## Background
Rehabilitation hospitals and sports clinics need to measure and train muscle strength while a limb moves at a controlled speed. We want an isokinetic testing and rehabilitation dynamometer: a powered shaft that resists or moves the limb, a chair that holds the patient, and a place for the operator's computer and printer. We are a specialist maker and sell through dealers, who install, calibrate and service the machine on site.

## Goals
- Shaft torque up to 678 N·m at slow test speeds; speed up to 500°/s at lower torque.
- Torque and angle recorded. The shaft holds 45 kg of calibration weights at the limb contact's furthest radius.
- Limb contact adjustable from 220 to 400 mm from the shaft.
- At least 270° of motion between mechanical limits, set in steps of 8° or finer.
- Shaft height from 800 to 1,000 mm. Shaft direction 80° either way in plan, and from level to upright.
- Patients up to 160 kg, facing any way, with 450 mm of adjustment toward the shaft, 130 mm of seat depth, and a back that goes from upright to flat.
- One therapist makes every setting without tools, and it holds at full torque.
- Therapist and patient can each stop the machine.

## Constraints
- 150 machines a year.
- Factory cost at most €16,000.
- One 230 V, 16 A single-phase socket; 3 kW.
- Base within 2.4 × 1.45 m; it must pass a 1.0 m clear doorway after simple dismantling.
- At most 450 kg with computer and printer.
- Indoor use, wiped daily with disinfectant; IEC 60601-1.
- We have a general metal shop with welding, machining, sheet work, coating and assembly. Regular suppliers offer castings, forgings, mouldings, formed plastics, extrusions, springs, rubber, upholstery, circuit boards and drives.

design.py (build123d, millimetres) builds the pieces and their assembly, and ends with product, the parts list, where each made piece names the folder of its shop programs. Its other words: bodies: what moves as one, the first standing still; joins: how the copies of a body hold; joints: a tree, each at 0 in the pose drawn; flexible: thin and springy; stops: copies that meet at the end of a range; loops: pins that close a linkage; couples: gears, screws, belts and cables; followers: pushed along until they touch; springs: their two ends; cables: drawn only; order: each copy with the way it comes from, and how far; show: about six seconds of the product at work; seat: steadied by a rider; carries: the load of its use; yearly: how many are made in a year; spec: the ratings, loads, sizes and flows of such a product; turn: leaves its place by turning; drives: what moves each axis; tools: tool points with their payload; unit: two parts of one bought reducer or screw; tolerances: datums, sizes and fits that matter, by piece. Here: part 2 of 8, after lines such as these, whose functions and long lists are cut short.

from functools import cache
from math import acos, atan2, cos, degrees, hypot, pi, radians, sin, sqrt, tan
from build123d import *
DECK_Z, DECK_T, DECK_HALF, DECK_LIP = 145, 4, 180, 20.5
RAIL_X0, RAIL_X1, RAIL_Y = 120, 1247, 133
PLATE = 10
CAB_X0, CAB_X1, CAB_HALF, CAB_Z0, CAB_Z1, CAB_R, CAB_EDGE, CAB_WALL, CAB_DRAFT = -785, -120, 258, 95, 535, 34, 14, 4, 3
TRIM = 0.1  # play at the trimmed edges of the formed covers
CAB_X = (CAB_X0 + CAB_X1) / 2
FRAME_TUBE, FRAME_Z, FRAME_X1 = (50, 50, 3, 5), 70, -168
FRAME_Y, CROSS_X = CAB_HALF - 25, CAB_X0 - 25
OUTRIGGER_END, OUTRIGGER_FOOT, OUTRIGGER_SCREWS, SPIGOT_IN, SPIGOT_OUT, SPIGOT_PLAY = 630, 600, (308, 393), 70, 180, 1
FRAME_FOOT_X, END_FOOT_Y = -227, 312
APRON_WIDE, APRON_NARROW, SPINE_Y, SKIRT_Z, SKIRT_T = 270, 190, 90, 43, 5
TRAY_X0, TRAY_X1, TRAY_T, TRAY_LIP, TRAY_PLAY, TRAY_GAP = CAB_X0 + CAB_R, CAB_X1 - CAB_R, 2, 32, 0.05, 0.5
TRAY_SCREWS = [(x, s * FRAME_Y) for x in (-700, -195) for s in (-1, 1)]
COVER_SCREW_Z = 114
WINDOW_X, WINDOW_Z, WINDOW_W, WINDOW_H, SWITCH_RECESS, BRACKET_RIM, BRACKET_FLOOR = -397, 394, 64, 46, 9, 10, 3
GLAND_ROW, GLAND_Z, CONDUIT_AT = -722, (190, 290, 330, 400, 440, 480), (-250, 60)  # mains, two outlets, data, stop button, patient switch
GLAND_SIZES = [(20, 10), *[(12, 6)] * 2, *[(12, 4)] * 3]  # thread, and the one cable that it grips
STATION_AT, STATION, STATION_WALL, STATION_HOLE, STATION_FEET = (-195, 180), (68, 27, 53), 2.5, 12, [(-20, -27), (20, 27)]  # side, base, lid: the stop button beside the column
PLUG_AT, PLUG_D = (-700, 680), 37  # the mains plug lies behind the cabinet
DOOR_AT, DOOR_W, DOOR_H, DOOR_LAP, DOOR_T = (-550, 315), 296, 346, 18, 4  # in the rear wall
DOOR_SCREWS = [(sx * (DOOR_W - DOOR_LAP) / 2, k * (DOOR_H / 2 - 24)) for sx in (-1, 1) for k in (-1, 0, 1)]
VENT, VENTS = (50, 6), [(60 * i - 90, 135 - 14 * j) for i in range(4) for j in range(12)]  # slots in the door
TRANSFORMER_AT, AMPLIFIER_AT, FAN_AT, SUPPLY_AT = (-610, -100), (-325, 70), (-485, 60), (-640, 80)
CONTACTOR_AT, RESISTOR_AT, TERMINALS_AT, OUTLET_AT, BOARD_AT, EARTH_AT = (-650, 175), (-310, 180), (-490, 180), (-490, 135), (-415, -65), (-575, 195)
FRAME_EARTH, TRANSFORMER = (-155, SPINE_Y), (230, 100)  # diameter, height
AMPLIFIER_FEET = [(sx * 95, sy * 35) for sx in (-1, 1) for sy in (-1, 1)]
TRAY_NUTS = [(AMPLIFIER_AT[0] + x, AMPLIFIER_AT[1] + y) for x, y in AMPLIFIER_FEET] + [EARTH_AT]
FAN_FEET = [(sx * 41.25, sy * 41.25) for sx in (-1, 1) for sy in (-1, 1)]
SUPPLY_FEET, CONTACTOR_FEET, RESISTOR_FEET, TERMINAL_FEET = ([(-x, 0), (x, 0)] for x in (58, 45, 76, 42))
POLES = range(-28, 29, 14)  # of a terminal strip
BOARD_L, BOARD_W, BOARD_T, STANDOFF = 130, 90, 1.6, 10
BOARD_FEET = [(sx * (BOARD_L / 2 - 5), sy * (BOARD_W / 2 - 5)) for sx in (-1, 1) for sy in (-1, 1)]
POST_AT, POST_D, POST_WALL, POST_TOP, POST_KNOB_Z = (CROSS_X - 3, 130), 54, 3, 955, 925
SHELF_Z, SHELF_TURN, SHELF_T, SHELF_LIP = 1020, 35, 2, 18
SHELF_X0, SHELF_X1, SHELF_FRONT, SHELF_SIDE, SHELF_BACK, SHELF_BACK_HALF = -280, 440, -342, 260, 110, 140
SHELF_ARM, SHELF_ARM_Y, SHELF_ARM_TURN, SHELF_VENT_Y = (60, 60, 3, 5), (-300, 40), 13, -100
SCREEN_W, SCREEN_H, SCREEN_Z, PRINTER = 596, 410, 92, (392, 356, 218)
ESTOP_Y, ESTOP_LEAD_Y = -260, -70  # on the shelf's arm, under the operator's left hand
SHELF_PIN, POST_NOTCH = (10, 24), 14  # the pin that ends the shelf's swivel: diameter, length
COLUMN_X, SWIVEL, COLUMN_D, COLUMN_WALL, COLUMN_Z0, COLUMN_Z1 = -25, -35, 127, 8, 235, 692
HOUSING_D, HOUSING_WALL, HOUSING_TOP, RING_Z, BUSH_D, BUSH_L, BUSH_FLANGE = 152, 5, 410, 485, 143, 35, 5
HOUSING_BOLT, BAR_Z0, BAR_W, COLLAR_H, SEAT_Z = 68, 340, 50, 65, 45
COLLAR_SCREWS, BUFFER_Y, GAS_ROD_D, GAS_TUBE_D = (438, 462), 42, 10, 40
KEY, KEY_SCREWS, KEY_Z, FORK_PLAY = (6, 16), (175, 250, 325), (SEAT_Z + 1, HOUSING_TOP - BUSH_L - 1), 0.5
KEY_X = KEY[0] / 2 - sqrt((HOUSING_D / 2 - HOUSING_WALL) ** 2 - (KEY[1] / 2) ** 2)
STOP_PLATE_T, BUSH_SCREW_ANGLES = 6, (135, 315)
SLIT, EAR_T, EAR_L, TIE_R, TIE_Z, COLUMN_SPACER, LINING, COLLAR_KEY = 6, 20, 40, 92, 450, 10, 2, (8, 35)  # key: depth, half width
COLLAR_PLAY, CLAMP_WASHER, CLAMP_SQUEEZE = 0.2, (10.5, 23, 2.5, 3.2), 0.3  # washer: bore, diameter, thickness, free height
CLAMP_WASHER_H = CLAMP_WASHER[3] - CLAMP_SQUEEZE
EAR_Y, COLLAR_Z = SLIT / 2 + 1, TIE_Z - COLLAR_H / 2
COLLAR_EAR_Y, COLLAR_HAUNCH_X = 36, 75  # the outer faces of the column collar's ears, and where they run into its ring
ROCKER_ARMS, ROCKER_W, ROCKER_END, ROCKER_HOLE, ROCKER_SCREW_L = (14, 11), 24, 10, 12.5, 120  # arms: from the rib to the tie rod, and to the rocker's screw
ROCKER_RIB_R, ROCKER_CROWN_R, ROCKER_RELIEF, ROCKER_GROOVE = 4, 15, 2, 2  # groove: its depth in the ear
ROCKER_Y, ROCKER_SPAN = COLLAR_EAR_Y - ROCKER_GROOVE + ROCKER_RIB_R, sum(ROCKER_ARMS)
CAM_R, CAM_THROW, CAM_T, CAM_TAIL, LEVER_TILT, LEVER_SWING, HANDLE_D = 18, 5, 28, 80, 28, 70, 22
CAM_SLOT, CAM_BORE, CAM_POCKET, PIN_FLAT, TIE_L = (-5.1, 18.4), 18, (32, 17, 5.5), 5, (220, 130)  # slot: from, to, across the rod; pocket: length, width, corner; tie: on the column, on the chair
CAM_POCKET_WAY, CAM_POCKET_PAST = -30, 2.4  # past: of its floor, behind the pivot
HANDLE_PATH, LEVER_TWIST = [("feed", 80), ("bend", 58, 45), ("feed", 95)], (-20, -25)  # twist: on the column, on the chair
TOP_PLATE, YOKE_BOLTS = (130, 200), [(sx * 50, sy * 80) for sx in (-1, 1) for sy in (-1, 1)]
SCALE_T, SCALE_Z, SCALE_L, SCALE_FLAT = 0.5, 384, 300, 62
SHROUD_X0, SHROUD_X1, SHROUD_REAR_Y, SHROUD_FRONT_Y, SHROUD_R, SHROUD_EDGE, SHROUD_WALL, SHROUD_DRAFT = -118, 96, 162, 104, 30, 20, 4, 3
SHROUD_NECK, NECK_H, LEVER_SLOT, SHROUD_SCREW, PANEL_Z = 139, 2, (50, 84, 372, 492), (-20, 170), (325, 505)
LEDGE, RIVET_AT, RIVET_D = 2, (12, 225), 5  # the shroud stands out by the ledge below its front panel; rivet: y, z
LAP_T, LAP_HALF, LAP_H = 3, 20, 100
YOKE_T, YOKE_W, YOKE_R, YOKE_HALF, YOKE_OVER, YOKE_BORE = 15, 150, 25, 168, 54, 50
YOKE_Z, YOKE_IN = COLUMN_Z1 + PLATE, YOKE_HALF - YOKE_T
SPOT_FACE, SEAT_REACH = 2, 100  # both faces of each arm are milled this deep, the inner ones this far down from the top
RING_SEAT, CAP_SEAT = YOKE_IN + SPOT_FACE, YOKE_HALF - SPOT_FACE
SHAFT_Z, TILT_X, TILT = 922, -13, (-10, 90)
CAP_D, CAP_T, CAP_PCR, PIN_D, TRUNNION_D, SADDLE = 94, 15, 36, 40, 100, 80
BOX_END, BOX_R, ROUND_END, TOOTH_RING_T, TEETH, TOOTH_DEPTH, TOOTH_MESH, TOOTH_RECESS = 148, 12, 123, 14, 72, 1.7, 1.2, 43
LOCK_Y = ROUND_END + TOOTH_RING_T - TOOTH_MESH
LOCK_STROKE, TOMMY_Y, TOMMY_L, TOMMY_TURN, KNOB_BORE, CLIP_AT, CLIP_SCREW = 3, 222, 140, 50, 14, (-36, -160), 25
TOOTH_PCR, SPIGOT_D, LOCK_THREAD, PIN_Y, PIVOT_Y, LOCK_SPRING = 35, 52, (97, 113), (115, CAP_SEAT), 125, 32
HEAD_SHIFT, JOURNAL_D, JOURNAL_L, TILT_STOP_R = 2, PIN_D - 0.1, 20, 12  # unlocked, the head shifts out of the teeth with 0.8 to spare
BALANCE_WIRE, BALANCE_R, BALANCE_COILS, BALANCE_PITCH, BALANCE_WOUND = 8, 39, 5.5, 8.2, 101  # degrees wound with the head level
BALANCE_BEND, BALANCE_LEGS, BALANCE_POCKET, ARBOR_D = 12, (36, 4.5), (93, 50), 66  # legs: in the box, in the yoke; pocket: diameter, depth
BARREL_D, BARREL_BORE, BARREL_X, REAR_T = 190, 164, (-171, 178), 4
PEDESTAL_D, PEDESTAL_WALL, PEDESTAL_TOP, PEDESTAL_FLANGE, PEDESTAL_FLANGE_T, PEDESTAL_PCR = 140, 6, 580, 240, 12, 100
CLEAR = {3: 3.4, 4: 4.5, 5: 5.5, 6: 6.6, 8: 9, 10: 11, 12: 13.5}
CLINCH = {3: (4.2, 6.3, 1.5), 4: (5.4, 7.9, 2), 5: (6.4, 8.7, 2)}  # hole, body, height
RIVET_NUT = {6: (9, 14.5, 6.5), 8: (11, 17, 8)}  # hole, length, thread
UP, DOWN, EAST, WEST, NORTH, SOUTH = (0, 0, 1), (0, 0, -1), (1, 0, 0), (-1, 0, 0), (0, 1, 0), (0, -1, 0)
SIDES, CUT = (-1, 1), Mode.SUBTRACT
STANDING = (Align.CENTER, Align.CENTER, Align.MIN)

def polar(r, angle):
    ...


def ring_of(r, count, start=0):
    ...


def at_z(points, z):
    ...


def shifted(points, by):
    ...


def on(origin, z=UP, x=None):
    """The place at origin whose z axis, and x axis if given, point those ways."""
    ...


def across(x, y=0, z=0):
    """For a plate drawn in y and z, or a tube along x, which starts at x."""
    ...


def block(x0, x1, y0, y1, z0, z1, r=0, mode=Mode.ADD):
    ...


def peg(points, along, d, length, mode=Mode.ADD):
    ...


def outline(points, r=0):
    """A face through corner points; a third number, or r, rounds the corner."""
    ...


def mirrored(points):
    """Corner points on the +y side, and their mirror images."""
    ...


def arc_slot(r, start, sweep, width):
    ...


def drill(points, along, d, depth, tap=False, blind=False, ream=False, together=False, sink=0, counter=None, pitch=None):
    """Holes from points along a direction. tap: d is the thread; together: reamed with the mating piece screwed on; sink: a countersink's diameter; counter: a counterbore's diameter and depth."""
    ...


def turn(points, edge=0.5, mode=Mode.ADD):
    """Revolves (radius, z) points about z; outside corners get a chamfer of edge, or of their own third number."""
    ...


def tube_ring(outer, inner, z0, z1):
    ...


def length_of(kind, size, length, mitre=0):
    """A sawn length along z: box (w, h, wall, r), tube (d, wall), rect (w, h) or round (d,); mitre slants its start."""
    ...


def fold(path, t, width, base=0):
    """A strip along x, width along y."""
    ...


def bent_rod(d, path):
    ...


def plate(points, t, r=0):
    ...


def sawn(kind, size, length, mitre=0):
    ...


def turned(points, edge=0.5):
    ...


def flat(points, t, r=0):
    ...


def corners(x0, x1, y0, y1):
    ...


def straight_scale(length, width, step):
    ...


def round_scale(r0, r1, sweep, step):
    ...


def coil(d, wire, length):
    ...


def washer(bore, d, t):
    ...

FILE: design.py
def make_side_tube():
    with BuildPart() as tube:
        length_of("box", FRAME_TUBE, FRAME_X1 - CAB_X0)
        drill([(0, 25, x - CAB_X0) for x, y in TRAY_SCREWS if y > 0], SOUTH, RIVET_NUT[6][0], FRAME_TUBE[2], sink=RIVET_NUT[6][0] + 1)
        drill([(0, -25, FRAME_FOOT_X - CAB_X0)], NORTH, CLEAR[12], FRAME_TUBE[2])
    return tube.part


def make_outer_cross_tube():
    return sawn("box", FRAME_TUBE, 2 * CAB_HALF)


def make_inner_cross_tube():
    return sawn("box", FRAME_TUBE, 2 * FRAME_Y - 50)


def make_spigot():
    with BuildPart() as spigot:
        w = FRAME_TUBE[0] - 2 * FRAME_TUBE[2] - SPIGOT_PLAY
        length_of("box", (w, w, 3, 6), SPIGOT_IN + SPIGOT_OUT)
        drill([(w / 2, 0, y - CAB_HALF + SPIGOT_IN) for y in OUTRIGGER_SCREWS], WEST, RIVET_NUT[8][0], 3, sink=RIVET_NUT[8][0] + 1)
    return spigot.part


def outrigger(s):
    with BuildPart() as tube:
        length_of("box", FRAME_TUBE, OUTRIGGER_END - CAB_HALF)
        drill([(25, 0, y - CAB_HALF) for y in OUTRIGGER_SCREWS], WEST, CLEAR[8], FRAME_TUBE[2])
        drill([(0, s * 25, OUTRIGGER_FOOT - CAB_HALF)], (0, -s, 0), CLEAR[12], FRAME_TUBE[2])
    return tube.part


def make_near_outrigger():
    return outrigger(-1)


def make_far_outrigger():
    return outrigger(1)


APRON_X1 = RAIL_X0 - PLATE
APRON_SLANT = degrees(atan2(APRON_WIDE - APRON_NARROW, APRON_X1 - FRAME_X1))
HOUSING_BOLTS = [(sx * HOUSING_BOLT, sy * HOUSING_BOLT) for sx in SIDES for sy in SIDES]


def make_column_deck():
    with BuildPart() as deck:
        with BuildSketch():
            add(outline(mirrored([(FRAME_X1, APRON_WIDE), (APRON_X1, APRON_NARROW)])))
            with Locations((CAB_X, 0)):
                RectangleRounded(CAB_X1 - CAB_X0, 2 * CAB_HALF, CAB_R, mode=CUT)
            with Locations((COLUMN_X, 0)):
                Circle(HOUSING_D / 2 - 4, mode=CUT)
        extrude(amount=PLATE, dir=UP)
        drill(at_z(shifted(HOUSING_BOLTS, (COLUMN_X, 0)), PLATE), DOWN, 10, PLATE, tap=True)
    return deck.part


def make_skirt():
    return flat(corners(0, (APRON_X1 - FRAME_X1 - 3) / cos(radians(APRON_SLANT)), SKIRT_Z, DECK_Z - PLATE), SKIRT_T)


def make_spine():
    with BuildPart() as spine:
        top = DECK_Z - PLATE
        plate([(FRAME_X1, SEAT_Z), (APRON_X1, SEAT_Z), (APRON_X1, top), (CAB_X1 + 4, top), (CAB_X1 + 4, CAB_Z0, 3), (FRAME_X1, CAB_Z0)], PLATE)
        drill([(FRAME_EARTH[0], CAB_Z0, PLATE / 2)], SOUTH, 5, 14, tap=True, blind=True)
    return spine.part


def make_spring_seat():
    """The foot of the swivel key stands in its fork."""
    with BuildPart() as seat:
        span, fork, tip = SPINE_Y - PLATE / 2, KEY[1] / 2 + FORK_PLAY, KEY_X - 10
        plate(mirrored([(30, span), (-30, span), (-30, 30, 10), (tip, 22, 4), (tip, fork, 2), (KEY_X + 8, fork, 2)]), PLATE)
        drill([(0, 0, PLATE)], DOWN, CLEAR[8], PLATE)
        drill([(0, BUFFER_Y, PLATE)], DOWN, 6, PLATE, tap=True)
    return seat.part


# ---------------------------------------------------------------- cabinet and electrics


def cover_y(z, inset=0):
    return CAB_HALF - inset - (z - CAB_Z0) * tan(radians(CAB_DRAFT))


def on_cover(x, z, s, inset=0):
    """On the cover's near (-1) or far (1) wall, z axis outward."""
    lean = radians(CAB_DRAFT)
    return Pos(x, s * cover_y(z), z) * on((0, 0, 0), (0, s * cos(lean), sin(lean)), EAST) * Pos(0, 0, -inset)


WINDOW = on_cover(WINDOW_X, WINDOW_Z, -1) * Rot(CAB_DRAFT, 0, 0)  # level, as it is cut
DOOR = on_cover(*DOOR_AT, 1) * Rot(0, 0, 180)  # its y points up
DOOR_CUT = on(DOOR.position, NORTH, WEST)
GLANDS = [on_cover(GLAND_ROW, z, 1) for z in GLAND_Z]
SWITCH = on_cover(WINDOW_X, WINDOW_Z, -1, CAB_WALL + SWITCH_RECESS)
DOORWAY = (DOOR_W - 2 * DOOR_LAP, DOOR_H - 2 * DOOR_LAP, 15)


def cover_body(inset, below=0):
    with BuildPart() as body:
        grow = below * tan(radians(CAB_DRAFT)) - inset
        with BuildSketch(Plane.XY.offset(CAB_Z0 - below)), Locations((CAB_X, 0)):
            RectangleRounded(CAB_X1 - CAB_X0 + 2 * grow, 2 * (CAB_HALF + grow), CAB_R + grow)
        extrude(amount=CAB_Z1 - CAB_Z0 + below - inset, taper=CAB_DRAFT)
        fillet(body.faces().sort_by(Axis.Z)[-1].edges(), CAB_EDGE - inset)
    return body.part


def make_cabinet_cover():
    with BuildPart() as cover:
        add(cover_body(0))
        add(cover_body(CAB_WALL), mode=CUT)
        split(bisect_by=Plane.XY.offset(CAB_Z0 + TRIM))
        with BuildSketch(WINDOW):
            RectangleRounded(WINDOW_W, WINDOW_H, 4)
        extrude(amount=2 * CAB_WALL, both=True, mode=CUT)
        with BuildSketch(DOOR_CUT):
            RectangleRounded(*DOORWAY)
        extrude(amount=4 * CAB_WALL, both=True, mode=CUT)
        for (x, z), s, d in (*[((GLAND_ROW, z), 1, thread + 0.5) for z, (thread, _) in zip(GLAND_Z, GLAND_SIZES)], ((CAB_X, COVER_SCREW_Z), 1, CLEAR[5]), ((CAB_X, COVER_SCREW_Z), -1, CLEAR[5])):
            spot = Plane(on_cover(x, z, s))
            drill([tuple(spot.origin)], tuple(-spot.z_dir), d, CAB_WALL + 0.1)
        drill([tuple((DOOR * Pos(*p)).position) for p in DOOR_SCREWS], tuple(-Plane(DOOR).z_dir), RIVET_NUT[6][0], CAB_WALL + 0.1, sink=RIVET_NUT[6][0] + 1)
        drill([(*CONDUIT_AT, CAB_Z1)], DOWN, 25, CAB_WALL)
        drill([(*STATION_AT, CAB_Z1)], DOWN, STATION_HOLE, CAB_WALL)
        drill(at_z(shifted(STATION_FEET, STATION_AT), CAB_Z1), DOWN, CLEAR[4], CAB_WALL)
    return cover.part


def make_cabinet_door():
    """The terminals, fuses and plugs are wired and serviced through it, with the cover on."""
    with BuildPart() as door:
        with BuildSketch():
            RectangleRounded(DOOR_W, DOOR_H, 12)
            with Locations(*VENTS):
                SlotOverall(*VENT, mode=CUT)
        extrude(amount=DOOR_T, dir=UP)
        drill(at_z(DOOR_SCREWS, DOOR_T), DOWN, CLEAR[6], DOOR_T)
    return door.part


TRAY_BEND = 90 + CAB_DRAFT
TRAY_HALF = cover_y(CAB_Z0 + 2 * TRAY_T, CAB_WALL) - 2 * TRAY_T - TRAY_PLAY
UNITS = ((SUPPLY_FEET, SUPPLY_AT), (CONTACTOR_FEET, CONTACTOR_AT), (RESISTOR_FEET, RESISTOR_AT), (TERMINAL_FEET, TERMINALS_AT), (TERMINAL_FEET, OUTLET_AT))
UNIT_FEET = [p for feet, at in UNITS for p in shifted(feet, at)]


def tray_ends():
    """They carry the floor on into the cover's rounded ends."""
    reach, length, left, right = CAB_R - CAB_WALL - TRAY_GAP, TRAY_X1 - TRAY_X0, 1, 2 * TRAY_HALF - 1
    return [outline([(left, y), (right, y), (right, y + s * reach, reach - 4), (left, y + s * reach, reach - 4)]) for s, y in zip(SIDES, (0, length))]


def make_tray():
    """It closes the whole floor of the cabinet. Its x runs across, its y from the column to the far end."""
    with BuildPart() as tray:
        local = lambda points: [(y + TRAY_HALF, TRAY_X1 - x, TRAY_T) for x, y in points]
        fold([TRAY_LIP, (TRAY_BEND, TRAY_T), 2 * TRAY_HALF, (TRAY_BEND, TRAY_T), TRAY_LIP], TRAY_T, TRAY_X1 - TRAY_X0, 2)
        for end in tray_ends():
            extrude(end, TRAY_T, dir=UP)
        drill(local(shifted(ring_of(37, 16) + ring_of(24, 10), FAN_AT)), DOWN, 10, TRAY_T)
        drill(local(TRAY_SCREWS), DOWN, CLEAR[6], TRAY_T)
        drill(local([TRANSFORMER_AT]), DOWN, CLEAR[8], TRAY_T)
        drill(local([*TRAY_NUTS, FRAME_EARTH]), DOWN, CLEAR[5], TRAY_T)
        drill(local(UNIT_FEET + shifted(FAN_FEET, FAN_AT)), DOWN, CLINCH[4][0], TRAY_T)
        drill(local(shifted(BOARD_FEET, BOARD_AT)), DOWN, CLINCH[3][0], TRAY_T)
        for s in SIDES:
            spot = Plane(on_cover(CAB_X, COVER_SCREW_Z, s, CAB_WALL))
            x, y, z = spot.origin
            drill([(y + TRAY_HALF, TRAY_X1 - x, z - CAB_Z0)], (-spot.z_dir.Y, 0, -spot.z_dir.Z), CLINCH[5][0], TRAY_T + 0.2)
    return tray.part


def make_switch_bracket():
    """A cup, solvent-bonded behind the window; the switch sits on its floor, z = 0."""
    with BuildPart() as cup:
        x, y = WINDOW_W / 2, WINDOW_H / 2
        block(-x - BRACKET_RIM, x + BRACKET_RIM, -y - BRACKET_RIM, y + BRACKET_RIM, -BRACKET_FLOOR, SWITCH_RECESS, 8)
        block(-x, x, -y, y, 0, SWITCH_RECESS, 4, CUT)
        drill([(0, 0, 0)], DOWN, 22.5, BRACKET_FLOOR)
    return cup.part


def footed(length, width, height, feet, hole, r=2):
    """The case of a bought unit on a 2 mm base plate."""
    reach = max(x for x, _ in feet) + 7
    block(-reach, reach, -width / 2, width / 2, 0, 2, r)
    block(-length / 2, length / 2, -width / 2, width / 2, 2, height, r)
    peg(at_z(feet, 0), UP, hole, 2, CUT)


def transformer():
    """Its centre is potted, and carries the bolt."""
    with BuildPart() as core:
        r, high = TRANSFORMER[0] / 2, TRANSFORMER[1]
        turn([(4.5, 0), (r, 0, 14), (r, high, 14), (72, high), (72, high + 2), (4.5, high + 2)], 0)
    return core.part


def amplifier():
    with BuildPart() as case:
        footed(170, 96, 200, AMPLIFIER_FEET, CLEAR[5])
        for i in range(9):
            block(-76 + 18 * i, -66 + 18 * i, 22, 48, 14, 200, mode=CUT)
        block(-70, 70, -40, -18, 200, 214)
    return case.part


def low_voltage_supply():
    with BuildPart() as case:
        footed(99, 82, 32, SUPPLY_FEET, CLEAR[4])
        block(-49.5, 49.5, -41, -27, 16, 32, mode=CUT)
    return case.part


def contactor():
    with BuildPart() as case:
        footed(76, 45, 60, CONTACTOR_FEET, CLEAR[4])
        block(-20, 20, -22.5, 22.5, 60, 86, 2)
    return case.part


def braking_resistor():
    with BuildPart() as case:
        footed(138, 40, 22, RESISTOR_FEET, CLEAR[4])
    return case.part


def terminal_strip():
    with BuildPart() as strip:
        footed(70, 30, 22, TERMINAL_FEET, CLEAR[4])
        peg([(x, y, 22) for x in POLES for y in (-8, 8)], DOWN, 6, 4, CUT)
        with Locations(*[(x, 0) for x in POLES]):
            add(terminal_insert(), mode=CUT)
    return strip.part


@cache
def terminal_insert():
    """It joins the two clamps of a pole."""
    with BuildPart() as insert:
        block(-3.5, 3.5, -12, 12, 13, 18)
    return insert.part


def earth_tag():
    with BuildPart() as tag:
        turn(tube_ring(10, 5.3, 0, 1), 0)
        block(4, 18, -2.5, 2.5, 0, 1)
        block(9, 18, -2.5, 2.5, 1, 4)
    return tag.part


def fan():
    with BuildPart() as frame:
        block(-46, 46, -46, 46, 0, 25, 5)
        peg([(0, 0, 0)], UP, 88, 25, CUT)
        peg([(0, 0, 1)], UP, 36, 24)
        with PolarLocations(0, 2), Locations((0, 0, 23)):
            Box(90, 4, 3)
        with PolarLocations(29, 7), Locations(Pos(0, 0, 11) * Rot(35, 0, 0)):
            Box(25, 16, 1.2)
        peg(at_z(FAN_FEET, 0), UP, CLEAR[4], 25, CUT)
    return frame.part


def panel_button(head, height):
    """For a 22 mm hole, the panel's face on z = 0."""
    return turned([(0, -42), (10, -42), (10, -16), (11, -16, 0), (11, 0), (14.5, 0, 0), (14.5, 3), (9, 3), (9, height - 4), (head / 2, height - 4, 0), (head / 2, height, 2), (0, height)])


def station_shell(z0, z1, shut):
    half, inside = STATION[0] / 2, STATION[0] / 2 - STATION_WALL
    block(-half, half, -half, half, z0, z1, 5)
    block(-inside, inside, -inside, inside, z0 - shut * STATION_WALL, z1 - shut * STATION_WALL, 3.5, CUT)


def station_base():
    with BuildPart() as base:
        station_shell(0, STATION[1], -1)
        peg(at_z(STATION_FEET, 0), UP, CLEAR[4], STATION_WALL, CUT)
        peg([(0, 0, 0)], UP, STATION_HOLE, STATION_WALL, CUT)
    return base.part


def station_lid():
    with BuildPart() as lid:
        station_shell(*STATION[1:], 1)
        fillet(lid.faces().sort_by(Axis.Z)[-1].edges(), 2)
        peg([(0, 0, STATION[2])], DOWN, 22.2, STATION_WALL, CUT)
        peg(at_z(ring_of(39, 4, 45), STATION[2]), DOWN, 6, 1.5, CUT)
    return lid.part


def station_button():
    """The lid's face is on z = 0; its contact block hangs below."""
    with BuildPart() as button:
        turn([(0, -30), (14.5, -30), (14.5, -STATION_WALL), (11, -STATION_WALL), (11, 0), (14.75, 0), (14.75, 11, 1), (9, 11), (9, 20), (20, 20, 1), (20, 39), (0, 39)], 0)
        fillet(button.faces().sort_by(Axis.Z)[-1].edges(), 9.5)
    return button.part


def make_control_board():
    with BuildPart() as board:
        plate(corners(-BOARD_L / 2, BOARD_L / 2, -BOARD_W / 2, BOARD_W / 2), BOARD_T)
        peg(at_z(BOARD_FEET, 0), UP, 3.2, BOARD_T, CUT)
    return board.part


# ---------------------------------------------------------------- computer stand


def make_post():
    """The half of its rim that is cut down gives the shelf 180 degrees: to either side of the machine, and no further than its cables allow."""
    with BuildPart() as post:
        length = POST_TOP - CAB_Z0
        length_of("tube", (POST_D, POST_WALL), length)
        block(-POST_D, SHELF_PIN[0] / 2, -POST_D, POST_D, length - POST_NOTCH, length, mode=CUT)
        drill([(0, POST_D / 2, POST_KNOB_Z - CAB_Z0)], SOUTH, CLEAR[8], POST_WALL + 1)
    return post.part


PIVOT_D = POST_D - 2 * POST_WALL - 0.5
SHELF_ARM_Z = SHELF_Z - SHELF_T - SHELF_ARM[1] / 2


def make_shelf_pivot():
    """Its shoulder rests on the post."""
    with BuildPart() as pivot:
        shoulder = SHELF_ARM_Z - SHELF_ARM[1] / 2 - POST_TOP
        turn([(0, -110), (PIVOT_D / 2, -110, 2), (PIVOT_D / 2, 0), (25, 0), (25, shoulder), (0, shoulder)])
        drill([(0, PIVOT_D / 2, -POST_NOTCH / 2)], SOUTH, SHELF_PIN[0], SHELF_PIN[1] - POST_WALL + 1, ream=True, blind=True)
    return pivot.part


def grommet(bore, hole, wall):
    """Its groove starts at z = 0."""
    with BuildPart() as ring:
        lip = hole / 2 + 1.5
        turn([(bore / 2, -1.5), (lip, -1.5), (lip, 0, 0), (hole / 2, 0), (hole / 2, wall), (lip, wall, 0), (lip, wall + 1.5), (bore / 2, wall + 1.5)])
    return ring.part


def mains_plug():
    """It lies on z = 0; its cord leaves at y = 0."""
    with BuildPart() as plug:
        with BuildSketch(Plane.XZ) as neck, Locations((0, PLUG_D / 2)):
            Circle(7)
        with BuildSketch(Plane.XZ.offset(-35)) as grip, Locations((0, PLUG_D / 2)):
            Circle(PLUG_D / 2)
        loft([neck.sketch, grip.sketch])
        peg([(0, 35, PLUG_D / 2)], NORTH, PLUG_D, 18)
        peg([(s * 9.5, 53, PLUG_D / 2) for s in SIDES], NORTH, 4.8, 19)  # CEE 7/7
    return plug.part


def make_shelf_arm():
    with BuildPart() as arm:
        w, h, wall, _ = SHELF_ARM
        length_of("box", SHELF_ARM, SHELF_ARM_Y[1] - SHELF_ARM_Y[0])
        drill([(-w / 2, 0, SHELF_ARM_Y[1] - ESTOP_Y)], EAST, 22.5, wall)
        drill([(-w / 2, 0, SHELF_ARM_Y[1] - SHELF_VENT_Y)], EAST, 8, wall)
        drill([(0, -h / 2, SHELF_ARM_Y[1] - ESTOP_LEAD_Y)], NORTH, 8, wall)
    return arm.part


SHELF_TOP = [(SHELF_X0, SHELF_FRONT), (SHELF_X1, SHELF_FRONT), (SHELF_X1, SHELF_FRONT + SHELF_SIDE + 4), (SHELF_BACK_HALF, SHELF_BACK), (-SHELF_BACK_HALF, SHELF_BACK), (SHELF_X0, SHELF_FRONT + SHELF_SIDE + 4)]
SHELF_LIPS = [((SHELF_X1 - 3, SHELF_FRONT), -90, SHELF_X1 - SHELF_X0 - 6), ((SHELF_X1, SHELF_FRONT + SHELF_SIDE + 4), 0, SHELF_SIDE + 1), ((SHELF_X0, SHELF_FRONT + 3), 180, SHELF_SIDE + 1)]  # end, way out, length


def make_shelf():
    with BuildPart() as lip:
        fold([(-90, SHELF_T), SHELF_LIP - 2 * SHELF_T], SHELF_T, 1000)
    with BuildPart() as shelf:
        plate(SHELF_TOP, SHELF_T)
        for end, way, length in SHELF_LIPS:
            add(Pos(*end) * Rot(0, 0, way) * Pos(0, -length, 0) * lip.part.split(Plane.XZ.offset(-length)))
    return shelf.part


def computer():
    with BuildPart() as pc:
        with BuildSketch(Plane.XZ), Locations((0, SCREEN_Z + SCREEN_H / 2)):
            RectangleRounded(SCREEN_W, SCREEN_H, 6)
        extrude(amount=-18)
        with BuildSketch(Plane.XZ.offset(-18)), Locations((0, SCREEN_Z + SCREEN_H / 2)):
            RectangleRounded(SCREEN_W - 30, SCREEN_H - 30, 50)
        extrude(amount=-32, taper=50)
        block(-SCREEN_W / 2 + 2, SCREEN_W / 2 - 2, 0, 2, SCREEN_Z + 42, SCREEN_Z + SCREEN_H - 2, mode=CUT)
        block(-60, 60, -50, 110, 0, 7, 14)
        block(-58, 58, 66, 78, 7, 250, 4)
        block(-58, 58, 45, 70, 215, 250)
        peg([(0, 60, 62)], NORTH, 34, 20, CUT)
    return pc.part

def screen_glass():
    with BuildPart() as glass:
        block(-SCREEN_W / 2 + 2, SCREEN_W / 2 - 2, 0, 2, SCREEN_Z + 42, SCREEN_Z + SCREEN_H - 2)
        block(-SCREEN_W / 2 + 24, SCREEN_W / 2 - 24, 0, 2, SCREEN_Z + 64, SCREEN_Z + SCREEN_H - 24, mode=CUT)
    return glass.part


def screen_panel():
    with BuildPart() as panel:
        block(-SCREEN_W / 2 + 24, SCREEN_W / 2 - 24, 0.5, 2, SCREEN_Z + 64, SCREEN_Z + SCREEN_H - 24)
    return panel.part


def keyboard():
    with BuildPart() as board:
        block(-215, 215, -62, 62, 0, 12, 6)
        with Locations(*[(x, 0, 12) for x in range(-200, 201, 20) if x not in (80, 140)]), GridLocations(1, 19, 1, 6):
            Box(17, 16, 4, align=STANDING)
    return board.part


def mouse():
    with BuildPart() as shell:
        block(-31, 31, -52, 52, 0, 32, 30)
        fillet(shell.faces().sort_by(Axis.Z)[-1].edges(), 24)
    return shell.part


def printer():
    """Its front is on y = 0."""
    with BuildPart() as case:
        w, deep, high = PRINTER
        seam, tray, door, flap = 1.5, 42, 30, (-140, 95, 15, 255)
        block(-w / 2, w / 2, 0, deep, 0, high, 16)
        fillet(case.faces().sort_by(Axis.Z)[-1].edges(), 6)
        block(*flap[:2], flap[3], flap[3] + 80, high - 45, high, mode=CUT)  # output slot
        with BuildSketch(Plane.XY.offset(high)):  # the flap that covers the output tray
            add(outline(corners(*flap[:3], flap[3] + 10), 6))
            add(outline(corners(flap[0] + seam, flap[1] - seam, flap[2] + seam, flap[3] + 10), 5), mode=CUT)
        extrude(amount=-seam, mode=CUT)
        with BuildSketch(Plane.XY.offset(tray)):  # the paper tray's front
            add(outline(corners(-w / 2, w / 2, 0, door)))
            add(outline(corners(seam - w / 2, w / 2 - seam, seam, deep), 16 - seam), mode=CUT)
        extrude(amount=seam, mode=CUT)
        with BuildSketch(Plane.XZ.offset(-door)):  # the front door
            add(outline(corners(-w / 2, w / 2, 0, high)))
            add(outline(corners(seam - w / 2, w / 2 - seam, -10, high - seam), 5), mode=CUT)
        extrude(amount=-seam, mode=CUT)
        block(*flap[:2], 0, 30, 54, 68, mode=CUT)  # feed slot, with its two paper guides
        for x in (-68, 8):
            block(x - 3, x + 3, 0, 30, 54, 63)
        peg([(160, 0, 182), (142, 0, 182)], NORTH, 8, 1, CUT)  # power button and lamp
        for s in SIDES:  # hand holds
            block(s * w / 2 - 20, s * w / 2 + 20, 130, 250, 0, 16, 6, CUT)
        block(108, 180, 115, 190, high, high + 5, 6)  # display
        block(116, 172, 125, 180, high + 4, high + 5, 2, CUT)
    return case.part


def patient_switch():
    """In its holder, which hangs on the shelf's arm."""
    with BuildPart() as switch:
        block(-24, 24, -20, 20, -58, 0, 6)
        peg([(0, 0, -58)], DOWN, 16, 12)
    return switch.part


# ---------------------------------------------------------------- column


def make_housing_flange():
    with BuildPart() as flange:
        plate(corners(-85, 85, -85, 85), PLATE, 12)
        drill([(0, 0, PLATE)], DOWN, HOUSING_D - 2 * HOUSING_WALL + 2, PLATE)
        drill(at_z(HOUSING_BOLTS, PLATE), DOWN, CLEAR[10], PLATE)
    return flange.part


def bush_screws(d, z, size, depth, **kind):
    """Holes for the screws that keep a column bush in its seat."""
    for angle in BUSH_SCREW_ANGLES:
        drill([(*polar(d / 2, angle), z)], (*polar(-1, angle), 0), size, depth, **kind)


def make_housing_tube():
    with BuildPart() as tube:
        bore, z0, seat = HOUSING_D / 2 - HOUSING_WALL, DECK_Z + PLATE, HOUSING_TOP - BUSH_L - 1
        turn([(bore, z0), (HOUSING_D / 2, z0), (HOUSING_D / 2, HOUSING_TOP), (BUSH_D / 2, HOUSING_TOP), (BUSH_D / 2, seat), (bore, seat - 1)])
        drill([(-HOUSING_D / 2, 0, z) for z in KEY_SCREWS], EAST, CLEAR[5], HOUSING_WALL + 1)
        bush_screws(HOUSING_D, HOUSING_TOP - BUSH_L / 2, 4, HOUSING_WALL, tap=True)
    return tube.part


def make_housing_ring():
    """It is welded to the bars on a mandrel that fills its own seat and the tube's, so that the two bushes are in line."""
    with BuildPart() as ring:
        turn(tube_ring(HOUSING_D, BUSH_D, 0, BUSH_L))
        bush_screws(HOUSING_D, BUSH_L / 2, 4, HOUSING_WALL, tap=True)
    return ring.part


def housing_bar(holes):
    with BuildPart() as bar:
        plate(corners(-BAR_W / 2, BAR_W / 2, BAR_Z0, RING_Z + BUSH_L), PLATE)
        if holes:
            drill([(0, z, PLATE) for z in holes], DOWN, CLEAR[8], PLATE, sink=18)
    return bar.part


def make_side_bar():
    return housing_bar(())


def make_back_bar():
    return housing_bar(COLLAR_SCREWS)


def make_column_bush():
    with BuildPart() as bush:
        bore, seat = COLUMN_D / 2 + 0.15, BUSH_D / 2 + 0.04
        turn([(bore, -BUSH_L), (seat, -BUSH_L, 1), (seat, 0), (HOUSING_D / 2 - 1, 0), (HOUSING_D / 2 - 1, BUSH_FLANGE), (bore, BUSH_FLANGE, 1)])
        bush_screws(2 * seat, -BUSH_L / 2, CLEAR[4], 9)
    return bush.part


def make_swivel_key():
    """From bar that is bought quenched and tempered. Between its screws and the spring seat's fork it bears 450 N m about the column."""
    with BuildPart() as key:
        length_of("rect", KEY, KEY_Z[1] - KEY_Z[0])
        drill([(-KEY[0] / 2, 0, z - KEY_Z[0]) for z in KEY_SCREWS], EAST, 5, KEY[0], tap=True)
    return key.part


COLLAR_BORE, CHAIR_BORE, COLLAR_TIP = COLUMN_D + COLLAR_PLAY + 2 * LINING, PEDESTAL_D + COLLAR_PLAY + 2 * LINING, TIE_R + 14
ROCKER_GROOVE_X = TIE_R - ROCKER_W / 2 - 0.5


def collar_profile():
    with BuildSketch() as profile:
        Circle(HOUSING_D / 2)
        Rectangle(2 * HOUSING_D, HOUSING_D - 6, mode=Mode.INTERSECT)
        add(outline(corners(0, COLLAR_TIP, -COLLAR_EAR_Y, COLLAR_EAR_Y), 2))
        haunch = (COLLAR_HAUNCH_X, COLLAR_EAR_Y)
        add(outline(mirrored([haunch, polar(HOUSING_D / 2, degrees(atan2(haunch[1], haunch[0]) + acos(HOUSING_D / 2 / hypot(*haunch))))])))
        fillet([v for v in profile.vertices() if abs(v.X - COLLAR_HAUNCH_X) < 0.01], 10.5)
        heel = (-HOUSING_D / 2 - COLLAR_KEY[0], COLLAR_KEY[1])
        add(outline(mirrored([(*heel, 2), polar(HOUSING_D / 2, degrees(atan2(heel[1], heel[0]) - acos(HOUSING_D / 2 / hypot(*heel))))])))
    return profile.sketch


def make_column_collar():
    """Slit on +x, between its ears, which the tie rod and both rocker screws cross; on -x its channel fits over the back bar, whose edges take the swivel's torque."""
    with BuildPart() as collar:
        extrude(collar_profile(), COLLAR_H, dir=UP)
        peg([(0, 0, 0)], UP, COLLAR_BORE, COLLAR_H, CUT)
        block(0, COLLAR_TIP, -SLIT / 2, SLIT / 2, 0, COLLAR_H, mode=CUT)
        block(-HOUSING_D, -HOUSING_D / 2, -BAR_W / 2 - 0.05, BAR_W / 2 + 0.05, 0, COLLAR_H, mode=CUT)
        grooves = [(ROCKER_GROOVE_X, s * ROCKER_Y, COLLAR_H / 2 + s * ROCKER_ARMS[0]) for s in SIDES]
        peg(grooves, EAST, 2 * ROCKER_RIB_R, COLLAR_TIP - ROCKER_GROOVE_X, CUT)
        with Locations(*grooves):
            Sphere(ROCKER_RIB_R, mode=CUT)
        drill([(TIE_R, -COLLAR_EAR_Y, COLLAR_H / 2 + k * ROCKER_SPAN) for k in (-1, 0, 1)], NORTH, 10.5, 2 * COLLAR_EAR_Y)
        drill([(-HOUSING_D / 2, 0, z - COLLAR_Z) for z in COLLAR_SCREWS], EAST, 8, (HOUSING_D - COLUMN_D) / 2 + 1, tap=True)
    return collar.part


def collar_lining(bore, tube, height):
    """Slack, it stands COLLAR_PLAY clear of its tube; it is drawn as the shut cams press it on."""
    with BuildPart() as lining:
        turn(tube_ring(bore - 0.04, tube - 0.04, 0, height), 0)
        block(0, bore, -SLIT / 2, SLIT / 2, 0, height, mode=CUT)
    return lining.part


def make_clamp_rocker():
    """About its rib, which lies in the groove of an ear. The tie rod presses one crown, and a screw from the other ear holds the second down, so that both screws add their pull to the rod's: the collar is shut with 31 kN."""
    with BuildPart() as rocker:
        tie, screw = ROCKER_ARMS[0], -ROCKER_ARMS[1]
        with BuildSketch(Plane.XY.offset(-ROCKER_W / 2)) as profile:
            with Locations((tie, 0), (screw, 0)):
                Circle(ROCKER_CROWN_R)
            add(outline(corners(screw, tie, 0, ROCKER_CROWN_R - ROCKER_RELIEF)))
            add(outline(corners(screw - ROCKER_END, tie + ROCKER_END, ROCKER_RELIEF, 2 * ROCKER_CROWN_R), 2), mode=Mode.INTERSECT)
            Circle(ROCKER_RIB_R)
            fillet([v for v in profile.vertices() if screw < v.X < tie and v.Y > 1], 4.5)
        extrude(amount=ROCKER_W, dir=UP)
        drill([(x, ROCKER_CROWN_R, 0) for x in (tie, screw)], SOUTH, ROCKER_HOLE, ROCKER_CROWN_R)
    return rocker.part


def make_column_spacer():
    return turned(tube_ring(24, 10.5, 0, COLUMN_SPACER))


def clamp_washer():
    """DIN 6796, pressed CLAMP_SQUEEZE below its free height."""
    bore, d, t, _ = CLAMP_WASHER
    return turned([(bore / 2, CLAMP_WASHER_H - t), (d / 2, 0), (d / 2, t), (bore / 2, CLAMP_WASHER_H)], 0)


def tie_half(seat, spacer):
    """The tie's lock nut is set so that a cam's lift first closes the collar on its tube and then presses both washers, which lie at seat: 9.5 kN."""
    return seat + CLAMP_WASHER_H + spacer + CAM_R + CAM_THROW


def make_cam_pin():
    """The tie rod passes through it, and the rod's head or nut sits on its flat."""
    with BuildPart() as pin:
        r = CAM_BORE / 2 - 0.1
        turn([(0, -CAM_T / 2), (r, -CAM_T / 2), (r, CAM_T / 2), (0, CAM_T / 2)])
        block(PIN_FLAT, r, -r, r, -CAM_POCKET[1] / 2, CAM_POCKET[1] / 2, mode=CUT)
        drill([(PIN_FLAT, 0, 0)], WEST, 10.5, PIN_FLAT + r)
    return pin.part


CAM_SLOT_WAYS = (180, 180 - LEVER_SWING)  # of the tie rod, with the lever shut and lifted
CAM_SLOT_FLOORS = [Rot(0, 0, angle) * across(2, s * sum(CAM_SLOT) / 2) for s, angle in zip(SIDES, CAM_SLOT_WAYS)]
CAM_POCKET_FLOOR = Rot(0, 0, CAM_POCKET_WAY) * across(-CAM_POCKET_PAST)


def make_cam():
    """About its pivot: x points outward, y up. Shut, it stands on dead centre and friction keeps it there. Its slot ends the swing on the tie rod, and its pocket keeps the rod's nut from turning."""
    with BuildPart() as cam:
        with BuildSketch(Plane.XY.offset(-CAM_T / 2)) as profile:
            with Locations((-CAM_THROW, 0)):
                Circle(CAM_R)
            add(Rot(0, 0, LEVER_TILT) * outline([(-12, 0), (-12, -CAM_TAIL, 3), (8, -CAM_TAIL, 3), (8, 0)]))
            fillet([v for v in profile.vertices() if abs(hypot(v.X + CAM_THROW, v.Y) - CAM_R) < 0.01 and v.Y < -1], 8.5)
        extrude(amount=CAM_T, dir=UP)
        with BuildSketch(*CAM_SLOT_FLOORS):
            SlotOverall(CAM_SLOT[1] - CAM_SLOT[0], 11)
        extrude(amount=30, mode=CUT)
        with BuildSketch(CAM_POCKET_FLOOR):
            RectangleRounded(*CAM_POCKET)
        extrude(amount=50, mode=CUT)
        drill([(0, 0, CAM_T / 2)], DOWN, CAM_BORE, CAM_T, ream=True)
    return cam.part


def make_lock_lever():
    with BuildPart() as lever:
        bent_rod(HANDLE_D, HANDLE_PATH)
    return lever.part


COLUMN_PCR = (COLUMN_D - COLUMN_WALL) / 2


def make_column():
    with BuildPart() as column:
        length_of("tube", (COLUMN_D, COLUMN_WALL), COLUMN_Z1 - COLUMN_Z0)
        block(SCALE_FLAT, COLUMN_D, -20, 20, SCALE_Z - COLUMN_Z0 - 6, COLUMN_Z1 - COLUMN_Z0 - 6, mode=CUT)
        drill(at_z(ring_of(COLUMN_PCR, 4, 45), 0), UP, 4, 12, tap=True, blind=True)
    return column.part


def make_column_scale():
    return straight_scale(SCALE_L, 20, 10)


def make_top_plate():
    with BuildPart() as top:
        plate(corners(-TOP_PLATE[0] / 2, TOP_PLATE[0] / 2, -TOP_PLATE[1] / 2, TOP_PLATE[1] / 2), PLATE, 3)
        drill(at_z(YOKE_BOLTS, PLATE), DOWN, 10, PLATE, tap=True)
        drill([(0, 0, PLATE)], DOWN, 8, PLATE, tap=True)
    return top.part


def make_stop_plate():
    """Its wide half meets the lower bush at full lift, and the key at each end of the swivel."""
    with BuildPart() as stop:
        with BuildSketch():
            Circle(COLUMN_D / 2 + 6.5)
            with Locations((KEY[1] / 2 - 100, 0)):
                Rectangle(200, 200, mode=CUT)
            Circle(COLUMN_D / 2 + 0.5)
            Circle(GAS_TUBE_D / 2 + 2, mode=CUT)
        extrude(amount=STOP_PLATE_T, dir=UP)
        drill(at_z(ring_of(COLUMN_PCR, 4, 45), 0), UP, CLEAR[4], STOP_PLATE_T)
    return stop.part


def gas_cylinder():
    """A thin rod in a wide tube: 770 N at the top of the lift and 825 N at the bottom, against the 800 N that it carries."""
    tube, rod = GAS_TUBE_D / 2, GAS_ROD_D / 2 + 0.05
    return turned([(0, -18), (4, -18), (4, 0), (tube, 0), (tube, 375, 2), (rod, 375), (rod, 367), (tube - 2, 367), (tube - 2, 8), (0, 8)], 0)


def gas_rod():
    piston, rod = GAS_TUBE_D / 2 - 2.1, GAS_ROD_D / 2
    return turned([(0, -422), (piston, -422), (piston, -412), (rod, -412), (rod, 0), (4, 0), (4, 9), (0, 9)], 0)


SHROUD_SLANT = degrees(atan2(SHROUD_REAR_Y - SHROUD_FRONT_Y, SHROUD_X1 - SHROUD_X0))
RIVET = Pos(SHROUD_X1 + LEDGE, 0, RIVET_AT[1]) * Rot(0, 0, SHROUD_DRAFT) * across(0, RIVET_AT[0])


def shroud_body(inset, past=0):
    """The far half, solid; past lengthens it beyond its parting and below the deck."""
    lean, slant = tan(radians(SHROUD_DRAFT)), radians(SHROUD_SLANT)
    wall = lambda x: SHROUD_REAR_Y - (x - SHROUD_X0) * tan(slant) - inset / cos(slant)
    x0, x1, top, z0 = SHROUD_X0 + inset, SHROUD_X1 - inset, CAB_Z1 - inset, DECK_Z - 3 * past
    rear, front = x0 + lean * wall(x0), x1 - lean * wall(x1)
    plan = lambda out: outline([(x0 - lean * past, -past), (x1 + lean * past + out, -past), (front + out, wall(front + out) + out, SHROUD_R - inset), (rear, wall(rear) + out, SHROUD_R - inset)])
    above, ramp = PANEL_Z[0] - inset / 6, 3 * LEDGE
    below, upper = Pos(0, 0, above - ramp) * plan(LEDGE), Pos(0, 0, above) * plan(0)
    with BuildPart() as body:
        extrude(below, above - ramp - z0, dir=DOWN)
        loft([below, upper], ruled=True)
        extrude(upper, top + 10 - above, dir=UP)
        split(bisect_by=Plane((0, 0, top), z_dir=(0, -lean, -1)))
        if past:
            split(bisect_by=Plane((0, 0, z0 + 2), z_dir=(0, -lean, 1)))
        fillet([e for e in body.faces().sort_by(Axis.Z)[-1].edges() if e.center().Y > 1 - past], SHROUD_EDGE - inset)
        neck = SHROUD_NECK / 2 - inset
        with BuildSketch(Plane.XY.offset(top - 6)):
            with Locations((COLUMN_X, 0)):
                Circle(neck)
                add(outline([(-neck, 0), (neck, 0), (neck + lean * neck, -neck), (-neck - lean * neck, -neck)]))
            split(bisect_by=Plane((0, -past, 0), z_dir=NORTH))
        extrude(amount=NECK_H + 6 + inset + past, dir=UP)
        if past:
            split(bisect_by=Plane((0, 0, CAB_Z1 + NECK_H + past - 1), z_dir=(0, -lean, -1)))
    return body.part


def on_shroud(s, inset=0):
    """At a shroud half's screw, z axis outward."""
    x, z = SHROUD_SCREW
    out = polar(1, 90 - SHROUD_SLANT)
    return on((x, s * (SHROUD_REAR_Y + LEDGE - (x - SHROUD_X0) * tan(radians(SHROUD_SLANT))), z), (out[0], s * out[1], 0), UP) * Pos(0, 0, -inset)


def shroud(s):
    with BuildPart() as half:
        add(shroud_body(0))
        add(shroud_body(SHROUD_WALL), mode=CUT)
        split(bisect_by=Plane.XY.offset(DECK_Z + 2 * TRIM))
        split(bisect_by=Plane((0, 2 * TRIM, 0), z_dir=NORTH))
        with BuildSketch(Plane.XZ.offset(-70)):
            add(outline(corners(*LEVER_SLOT), 6))
        extrude(amount=-100, mode=CUT)
        if s < 0:
            mirror(about=Plane.XZ, mode=Mode.REPLACE)
        spot = Plane(on_shroud(s))
        drill([tuple(spot.origin)], tuple(-spot.z_dir), CLEAR[5], SHROUD_WALL + 0.1)
        if s > 0:
            drill([tuple(RIVET.position)], tuple(-Plane(RIVET).z_dir), RIVET_D + 0.2, SHROUD_WALL + 0.1)
    return half.part


def make_near_shroud():
    return shroud(-1)


def make_far_shroud():
    return shroud(1)


def make_shroud_post():
    with BuildPart() as post:
        plate(corners(DECK_Z - SHROUD_SCREW[1], 20, -15, 15), 5)
        drill([(0, 0, 5)], DOWN, 5, 5, tap=True)
    return post.part


PANEL_T, PANEL_HALF, PANEL_R = 5, 66, 60
LAP_RIVET = RIVET_AT[0] - (PANEL_R + SHROUD_WALL) * tan(radians(SHROUD_DRAFT))


def make_front_panel():
    """It covers the seam of the shroud's halves."""
    with BuildPart() as panel:
        fold([PANEL_HALF, (-2 * SHROUD_DRAFT, PANEL_R), PANEL_HALF], PANEL_T, PANEL_Z[1] - PANEL_Z[0], 2)
    return panel.part


def make_shroud_lap():
    """Glued behind the near half; the far half is riveted to it."""
    with BuildPart() as lap:
        fold([LAP_HALF, (-2 * SHROUD_DRAFT, PANEL_R - LAP_T), LAP_HALF], LAP_T, LAP_H, 2)
        drill([(LAP_RIVET, LAP_H / 2, LAP_T)], DOWN, RIVET_D, LAP_T)
    return lap.part


def push_rivet():
    with BuildPart() as rivet:
        turn([(0, -11), (RIVET_D / 2, -11, 1), (RIVET_D / 2, 0), (5, 0, 0), (5, 0.8), (2.5, 2), (0, 2)])
    return rivet.part


def make_swivel_scale():
    return round_scale(SHROUD_NECK / 2 + 2, SHROUD_NECK / 2 + 20, 88, 5)


# ---------------------------------------------------------------- yoke and tilt lock

YOKE_FLOOR = 2 * (YOKE_IN - YOKE_R)
YOKE_AXIS = (YOKE_W / 2 - TILT_X, SHAFT_Z - YOKE_Z)  # the tilt axis in the yoke's y and z
PIVOT_CAP_HOLES, LOCK_CAP_HOLES, LOCK_DOWELS = ring_of(CAP_PCR, 6, 90), ring_of(CAP_PCR, 8, 22.5), ring_of(CAP_PCR, 4)
BALANCE_HOOK = (-BALANCE_R, -BALANCE_BEND)  # where the spring's leg stands in the yoke
LOCK_COLLAR, TOOTH_Y = PIN_Y[1] + 6, ROUND_END + TOOTH_RING_T


def make_yoke():
    """Its x runs along the tilt axis, its y from front to rear. The bores and the four seats are cut after bending, so the bends' angles do not reach the lock."""
    with BuildPart() as yoke:
        leg = YOKE_AXIS[1] + YOKE_OVER - YOKE_R - YOKE_T
        fold([leg, (90, YOKE_R), YOKE_FLOOR, (90, YOKE_R), leg], YOKE_T, YOKE_W, 2)
        fillet(yoke.edges().filter_by(Axis.X).group_by(Axis.Z)[-1], 20)
        drill([(YOKE_FLOOR / 2 + y, YOKE_W / 2 - x, YOKE_T) for x, y in YOKE_BOLTS], DOWN, CLEAR[10], YOKE_T)
        arm = lambda y, points: [(YOKE_FLOOR / 2 + y, YOKE_AXIS[0] - x, YOKE_AXIS[1] + z) for x, z in points]
        top = YOKE_AXIS[1] + YOKE_OVER
        block(YOKE_FLOOR / 2 - RING_SEAT, YOKE_FLOOR / 2 + RING_SEAT, 0, YOKE_W, top - SEAT_REACH, top, mode=CUT)
        for s in SIDES:
            peg(arm(s * YOKE_HALF, [(0, 0)]), (-s, 0, 0), YOKE_BORE, YOKE_T, CUT)
            peg(arm(s * YOKE_HALF, [(0, 0)]), (-s, 0, 0), CAP_D + 1, SPOT_FACE, CUT)
        seat = CAP_SEAT - RING_SEAT
        drill(arm(-CAP_SEAT, PIVOT_CAP_HOLES), EAST, 6, seat, tap=True)
        drill(arm(-RING_SEAT, shifted([BALANCE_HOOK], (0, -0.5))), WEST, BALANCE_WIRE + 1, seat, sink=18)  # the leg bears on its upper side
        drill(arm(CAP_SEAT, LOCK_CAP_HOLES), WEST, CLEAR[6], seat)
        drill(arm(CAP_SEAT, LOCK_DOWELS), WEST, 10, seat, ream=True, together=True)
        drill(arm(-YOKE_HALF, [(CLIP_AT[0] + CLIP_SCREW, CLIP_AT[1])]), EAST, 5, 9, tap=True, blind=True)
    return yoke.part


TILT_GROOVE = (180 + TILT[0], TILT[1] - TILT[0], 10.4, 9)  # start, sweep, width, depth


def tilt_groove():
    start, sweep, width, _ = TILT_GROOVE
    return arc_slot(TILT_STOP_R, start + 0.9, sweep - 1.8, width)


def make_pivot_cap():
    """The groove in its end limits the tilt."""
    with BuildPart() as cap:
        end, neck, spigot = PIVOT_Y - CAP_SEAT, RING_SEAT + 0.5 - CAP_SEAT, YOKE_BORE / 2 - 0.02
        turn([(0, end), (JOURNAL_D / 2, end, 1), (JOURNAL_D / 2, neck), (spigot, neck), (spigot, 0), (CAP_D / 2, 0), (CAP_D / 2, CAP_T, 1.5), (0, CAP_T)])
        extrude(Pos(0, 0, end) * tilt_groove(), TILT_GROOVE[3], dir=UP, mode=CUT)
        drill(at_z(PIVOT_CAP_HOLES, CAP_T), DOWN, CLEAR[6], CAP_T, sink=13.5)
    return cap.part


def tilt_lining():
    """Unlocked, the lock spring presses the trunnion box on it: a drag of 5 N m."""
    return washer(YOKE_BORE + 1, ARBOR_D, RING_SEAT - BOX_END - HEAD_SHIFT)


def make_lock_cap():
    """The floor of its recess stops the lock screw."""
    with BuildPart() as cap:
        floor = LOCK_COLLAR + LOCK_STROKE - HEAD_SHIFT - CAP_SEAT
        turn([(14.5, 0), (CAP_D / 2, 0), (CAP_D / 2, CAP_T, 1.5), (11.15, CAP_T), (11.15, floor), (14.5, floor)])
        drill(at_z(LOCK_CAP_HOLES, CAP_T), DOWN, CLEAR[6], CAP_T, sink=13.5)
    return cap.part


def face_teeth(start):
    """V grooves in the rim on z = 0."""
    with BuildSketch(Plane.YZ.offset(TOOTH_RECESS - 1)) as vee:
        Polygon((0, -TOOTH_DEPTH), (TOOTH_DEPTH + 0.05, 0.05), (-TOOTH_DEPTH - 0.05, 0.05), align=None)
    groove = Solid.extrude(vee.sketch.face(), (TRUNNION_D / 2 - TOOTH_RECESS + 2, 0, 0))
    add([Rot(0, 0, start + 360 / TEETH * i) * groove for i in range(TEETH)], mode=CUT)


def toothed_blank(bore, t, *hub):
    turn([*hub, (TRUNNION_D / 2, -t), (TRUNNION_D / 2, 0, 0), (TOOTH_RECESS, 0, 0), (TOOTH_RECESS, -2), (bore / 2, -2)])


def make_tooth_ring():
    """The lock screw draws on the floor of its spigot, so that the teeth's thrust does not spread the yoke."""
    with BuildPart() as ring:
        end, floor = (y - TOOTH_Y for y in LOCK_THREAD)
        toothed_blank(PIN_D + 4, TOOTH_RING_T, (PIN_D / 2 + 2, floor), (6, floor, 0), (6, end, 0), (SPIGOT_D / 2, end), (SPIGOT_D / 2, -TOOTH_RING_T))
        face_teeth(0)
        drill(at_z(ring_of(TOOTH_PCR, 4, 45), -2), DOWN, CLEAR[8], TOOTH_RING_T - 2, counter=(14, 8.3))
        drill(at_z(ring_of(TOOTH_PCR, 4), -2), DOWN, 10, TOOTH_RING_T - 2, ream=True, together=True)
        drill([(0, 0, floor)], DOWN, 16, floor - end, tap=True)
    return ring.part


def make_lock_ring():
    """Screwed and dowelled flat on the yoke's milled seat; the lock screw draws the head on to its teeth."""
    with BuildPart() as ring:
        t, foot, relief = RING_SEAT - LOCK_Y, SEAT_REACH - YOKE_OVER - 1, SPOT_FACE + 2
        toothed_blank(PIN_D, t - relief, (PIN_D / 2, -t), (foot, -t), (foot, relief - t))
        face_teeth(180 / TEETH)
        drill(at_z(LOCK_DOWELS, -2), DOWN, 10, t - 2, ream=True, together=True)
        drill(at_z(LOCK_CAP_HOLES, -2), DOWN, 6, t - 2, tap=True)
    return ring.part


def make_lock_pin():
    """It is the trunnion's journal; the lock screw passes through it, and a spring in its bore pushes the head out of the teeth."""
    pin, head, seat = JOURNAL_D / 2, YOKE_BORE / 2 - 0.02, LOCK_THREAD[1] + LOCK_SPRING
    return turned([(14, PIN_Y[0]), (pin, PIN_Y[0], 1), (pin, RING_SEAT), (head, RING_SEAT), (head, PIN_Y[1]), (8.5, PIN_Y[1]), (8.5, seat), (14, seat)])


def make_lock_spring():
    return coil(26, 4, LOCK_SPRING)


THREAD_RELIEF = (LOCK_THREAD[1] + 5, LOCK_THREAD[1] + 9, 13.2)  # from, to, diameter


def make_lock_screw():
    with BuildPart() as screw:
        turn([(0, LOCK_THREAD[0]), (8, LOCK_THREAD[0], 1.2), (8, PIN_Y[1]), (14, PIN_Y[1]), (14, LOCK_COLLAR), (11, LOCK_COLLAR), (11, TOMMY_Y + 14, 1.5), (0, TOMMY_Y + 14)])
        turn(tube_ring(24, THREAD_RELIEF[2], *THREAD_RELIEF[:2]), 0, CUT)
        drill([(-11, 0, TOMMY_Y)], EAST, 10.3, 22)
    return screw.part


def make_tommy_bar():
    with BuildPart() as bar:
        bent_rod(10, [("feed", TOMMY_L)])
    return bar.part


@cache
def ball_knob():
    with BuildPart() as knob:
        with Locations((0, 0, 10)):
            Sphere(12.5)
        split(bisect_by=Plane.XY)
        peg([(0, 0, 0)], UP, 9.9, KNOB_BORE, CUT)
    return knob.part


def saddle():
    """The barrel's side, for the trunnions that sit on it: its axis is z, they stand along x."""
    with BuildSketch() as shape:
        Circle(BARREL_D / 2)
        split(bisect_by=Plane.YZ.offset(SADDLE - 35))
        fillet(shape.vertices(), 11)
    return shape.sketch.face()


def cut_saddle(z):
    add(Solid.extrude(on((-TRUNNION_D, 0, z), EAST, UP) * saddle(), (2 * TRUNNION_D, 0, 0)), mode=CUT)


BALANCE_START = 180 - 360 * (BALANCE_COILS % 1)  # where the coil begins, on the pocket's floor
BOX_BORE, TILT_STOP = BOX_END - PIVOT_Y + HEAD_SHIFT + 1.5, polar(TILT_STOP_R, 180)
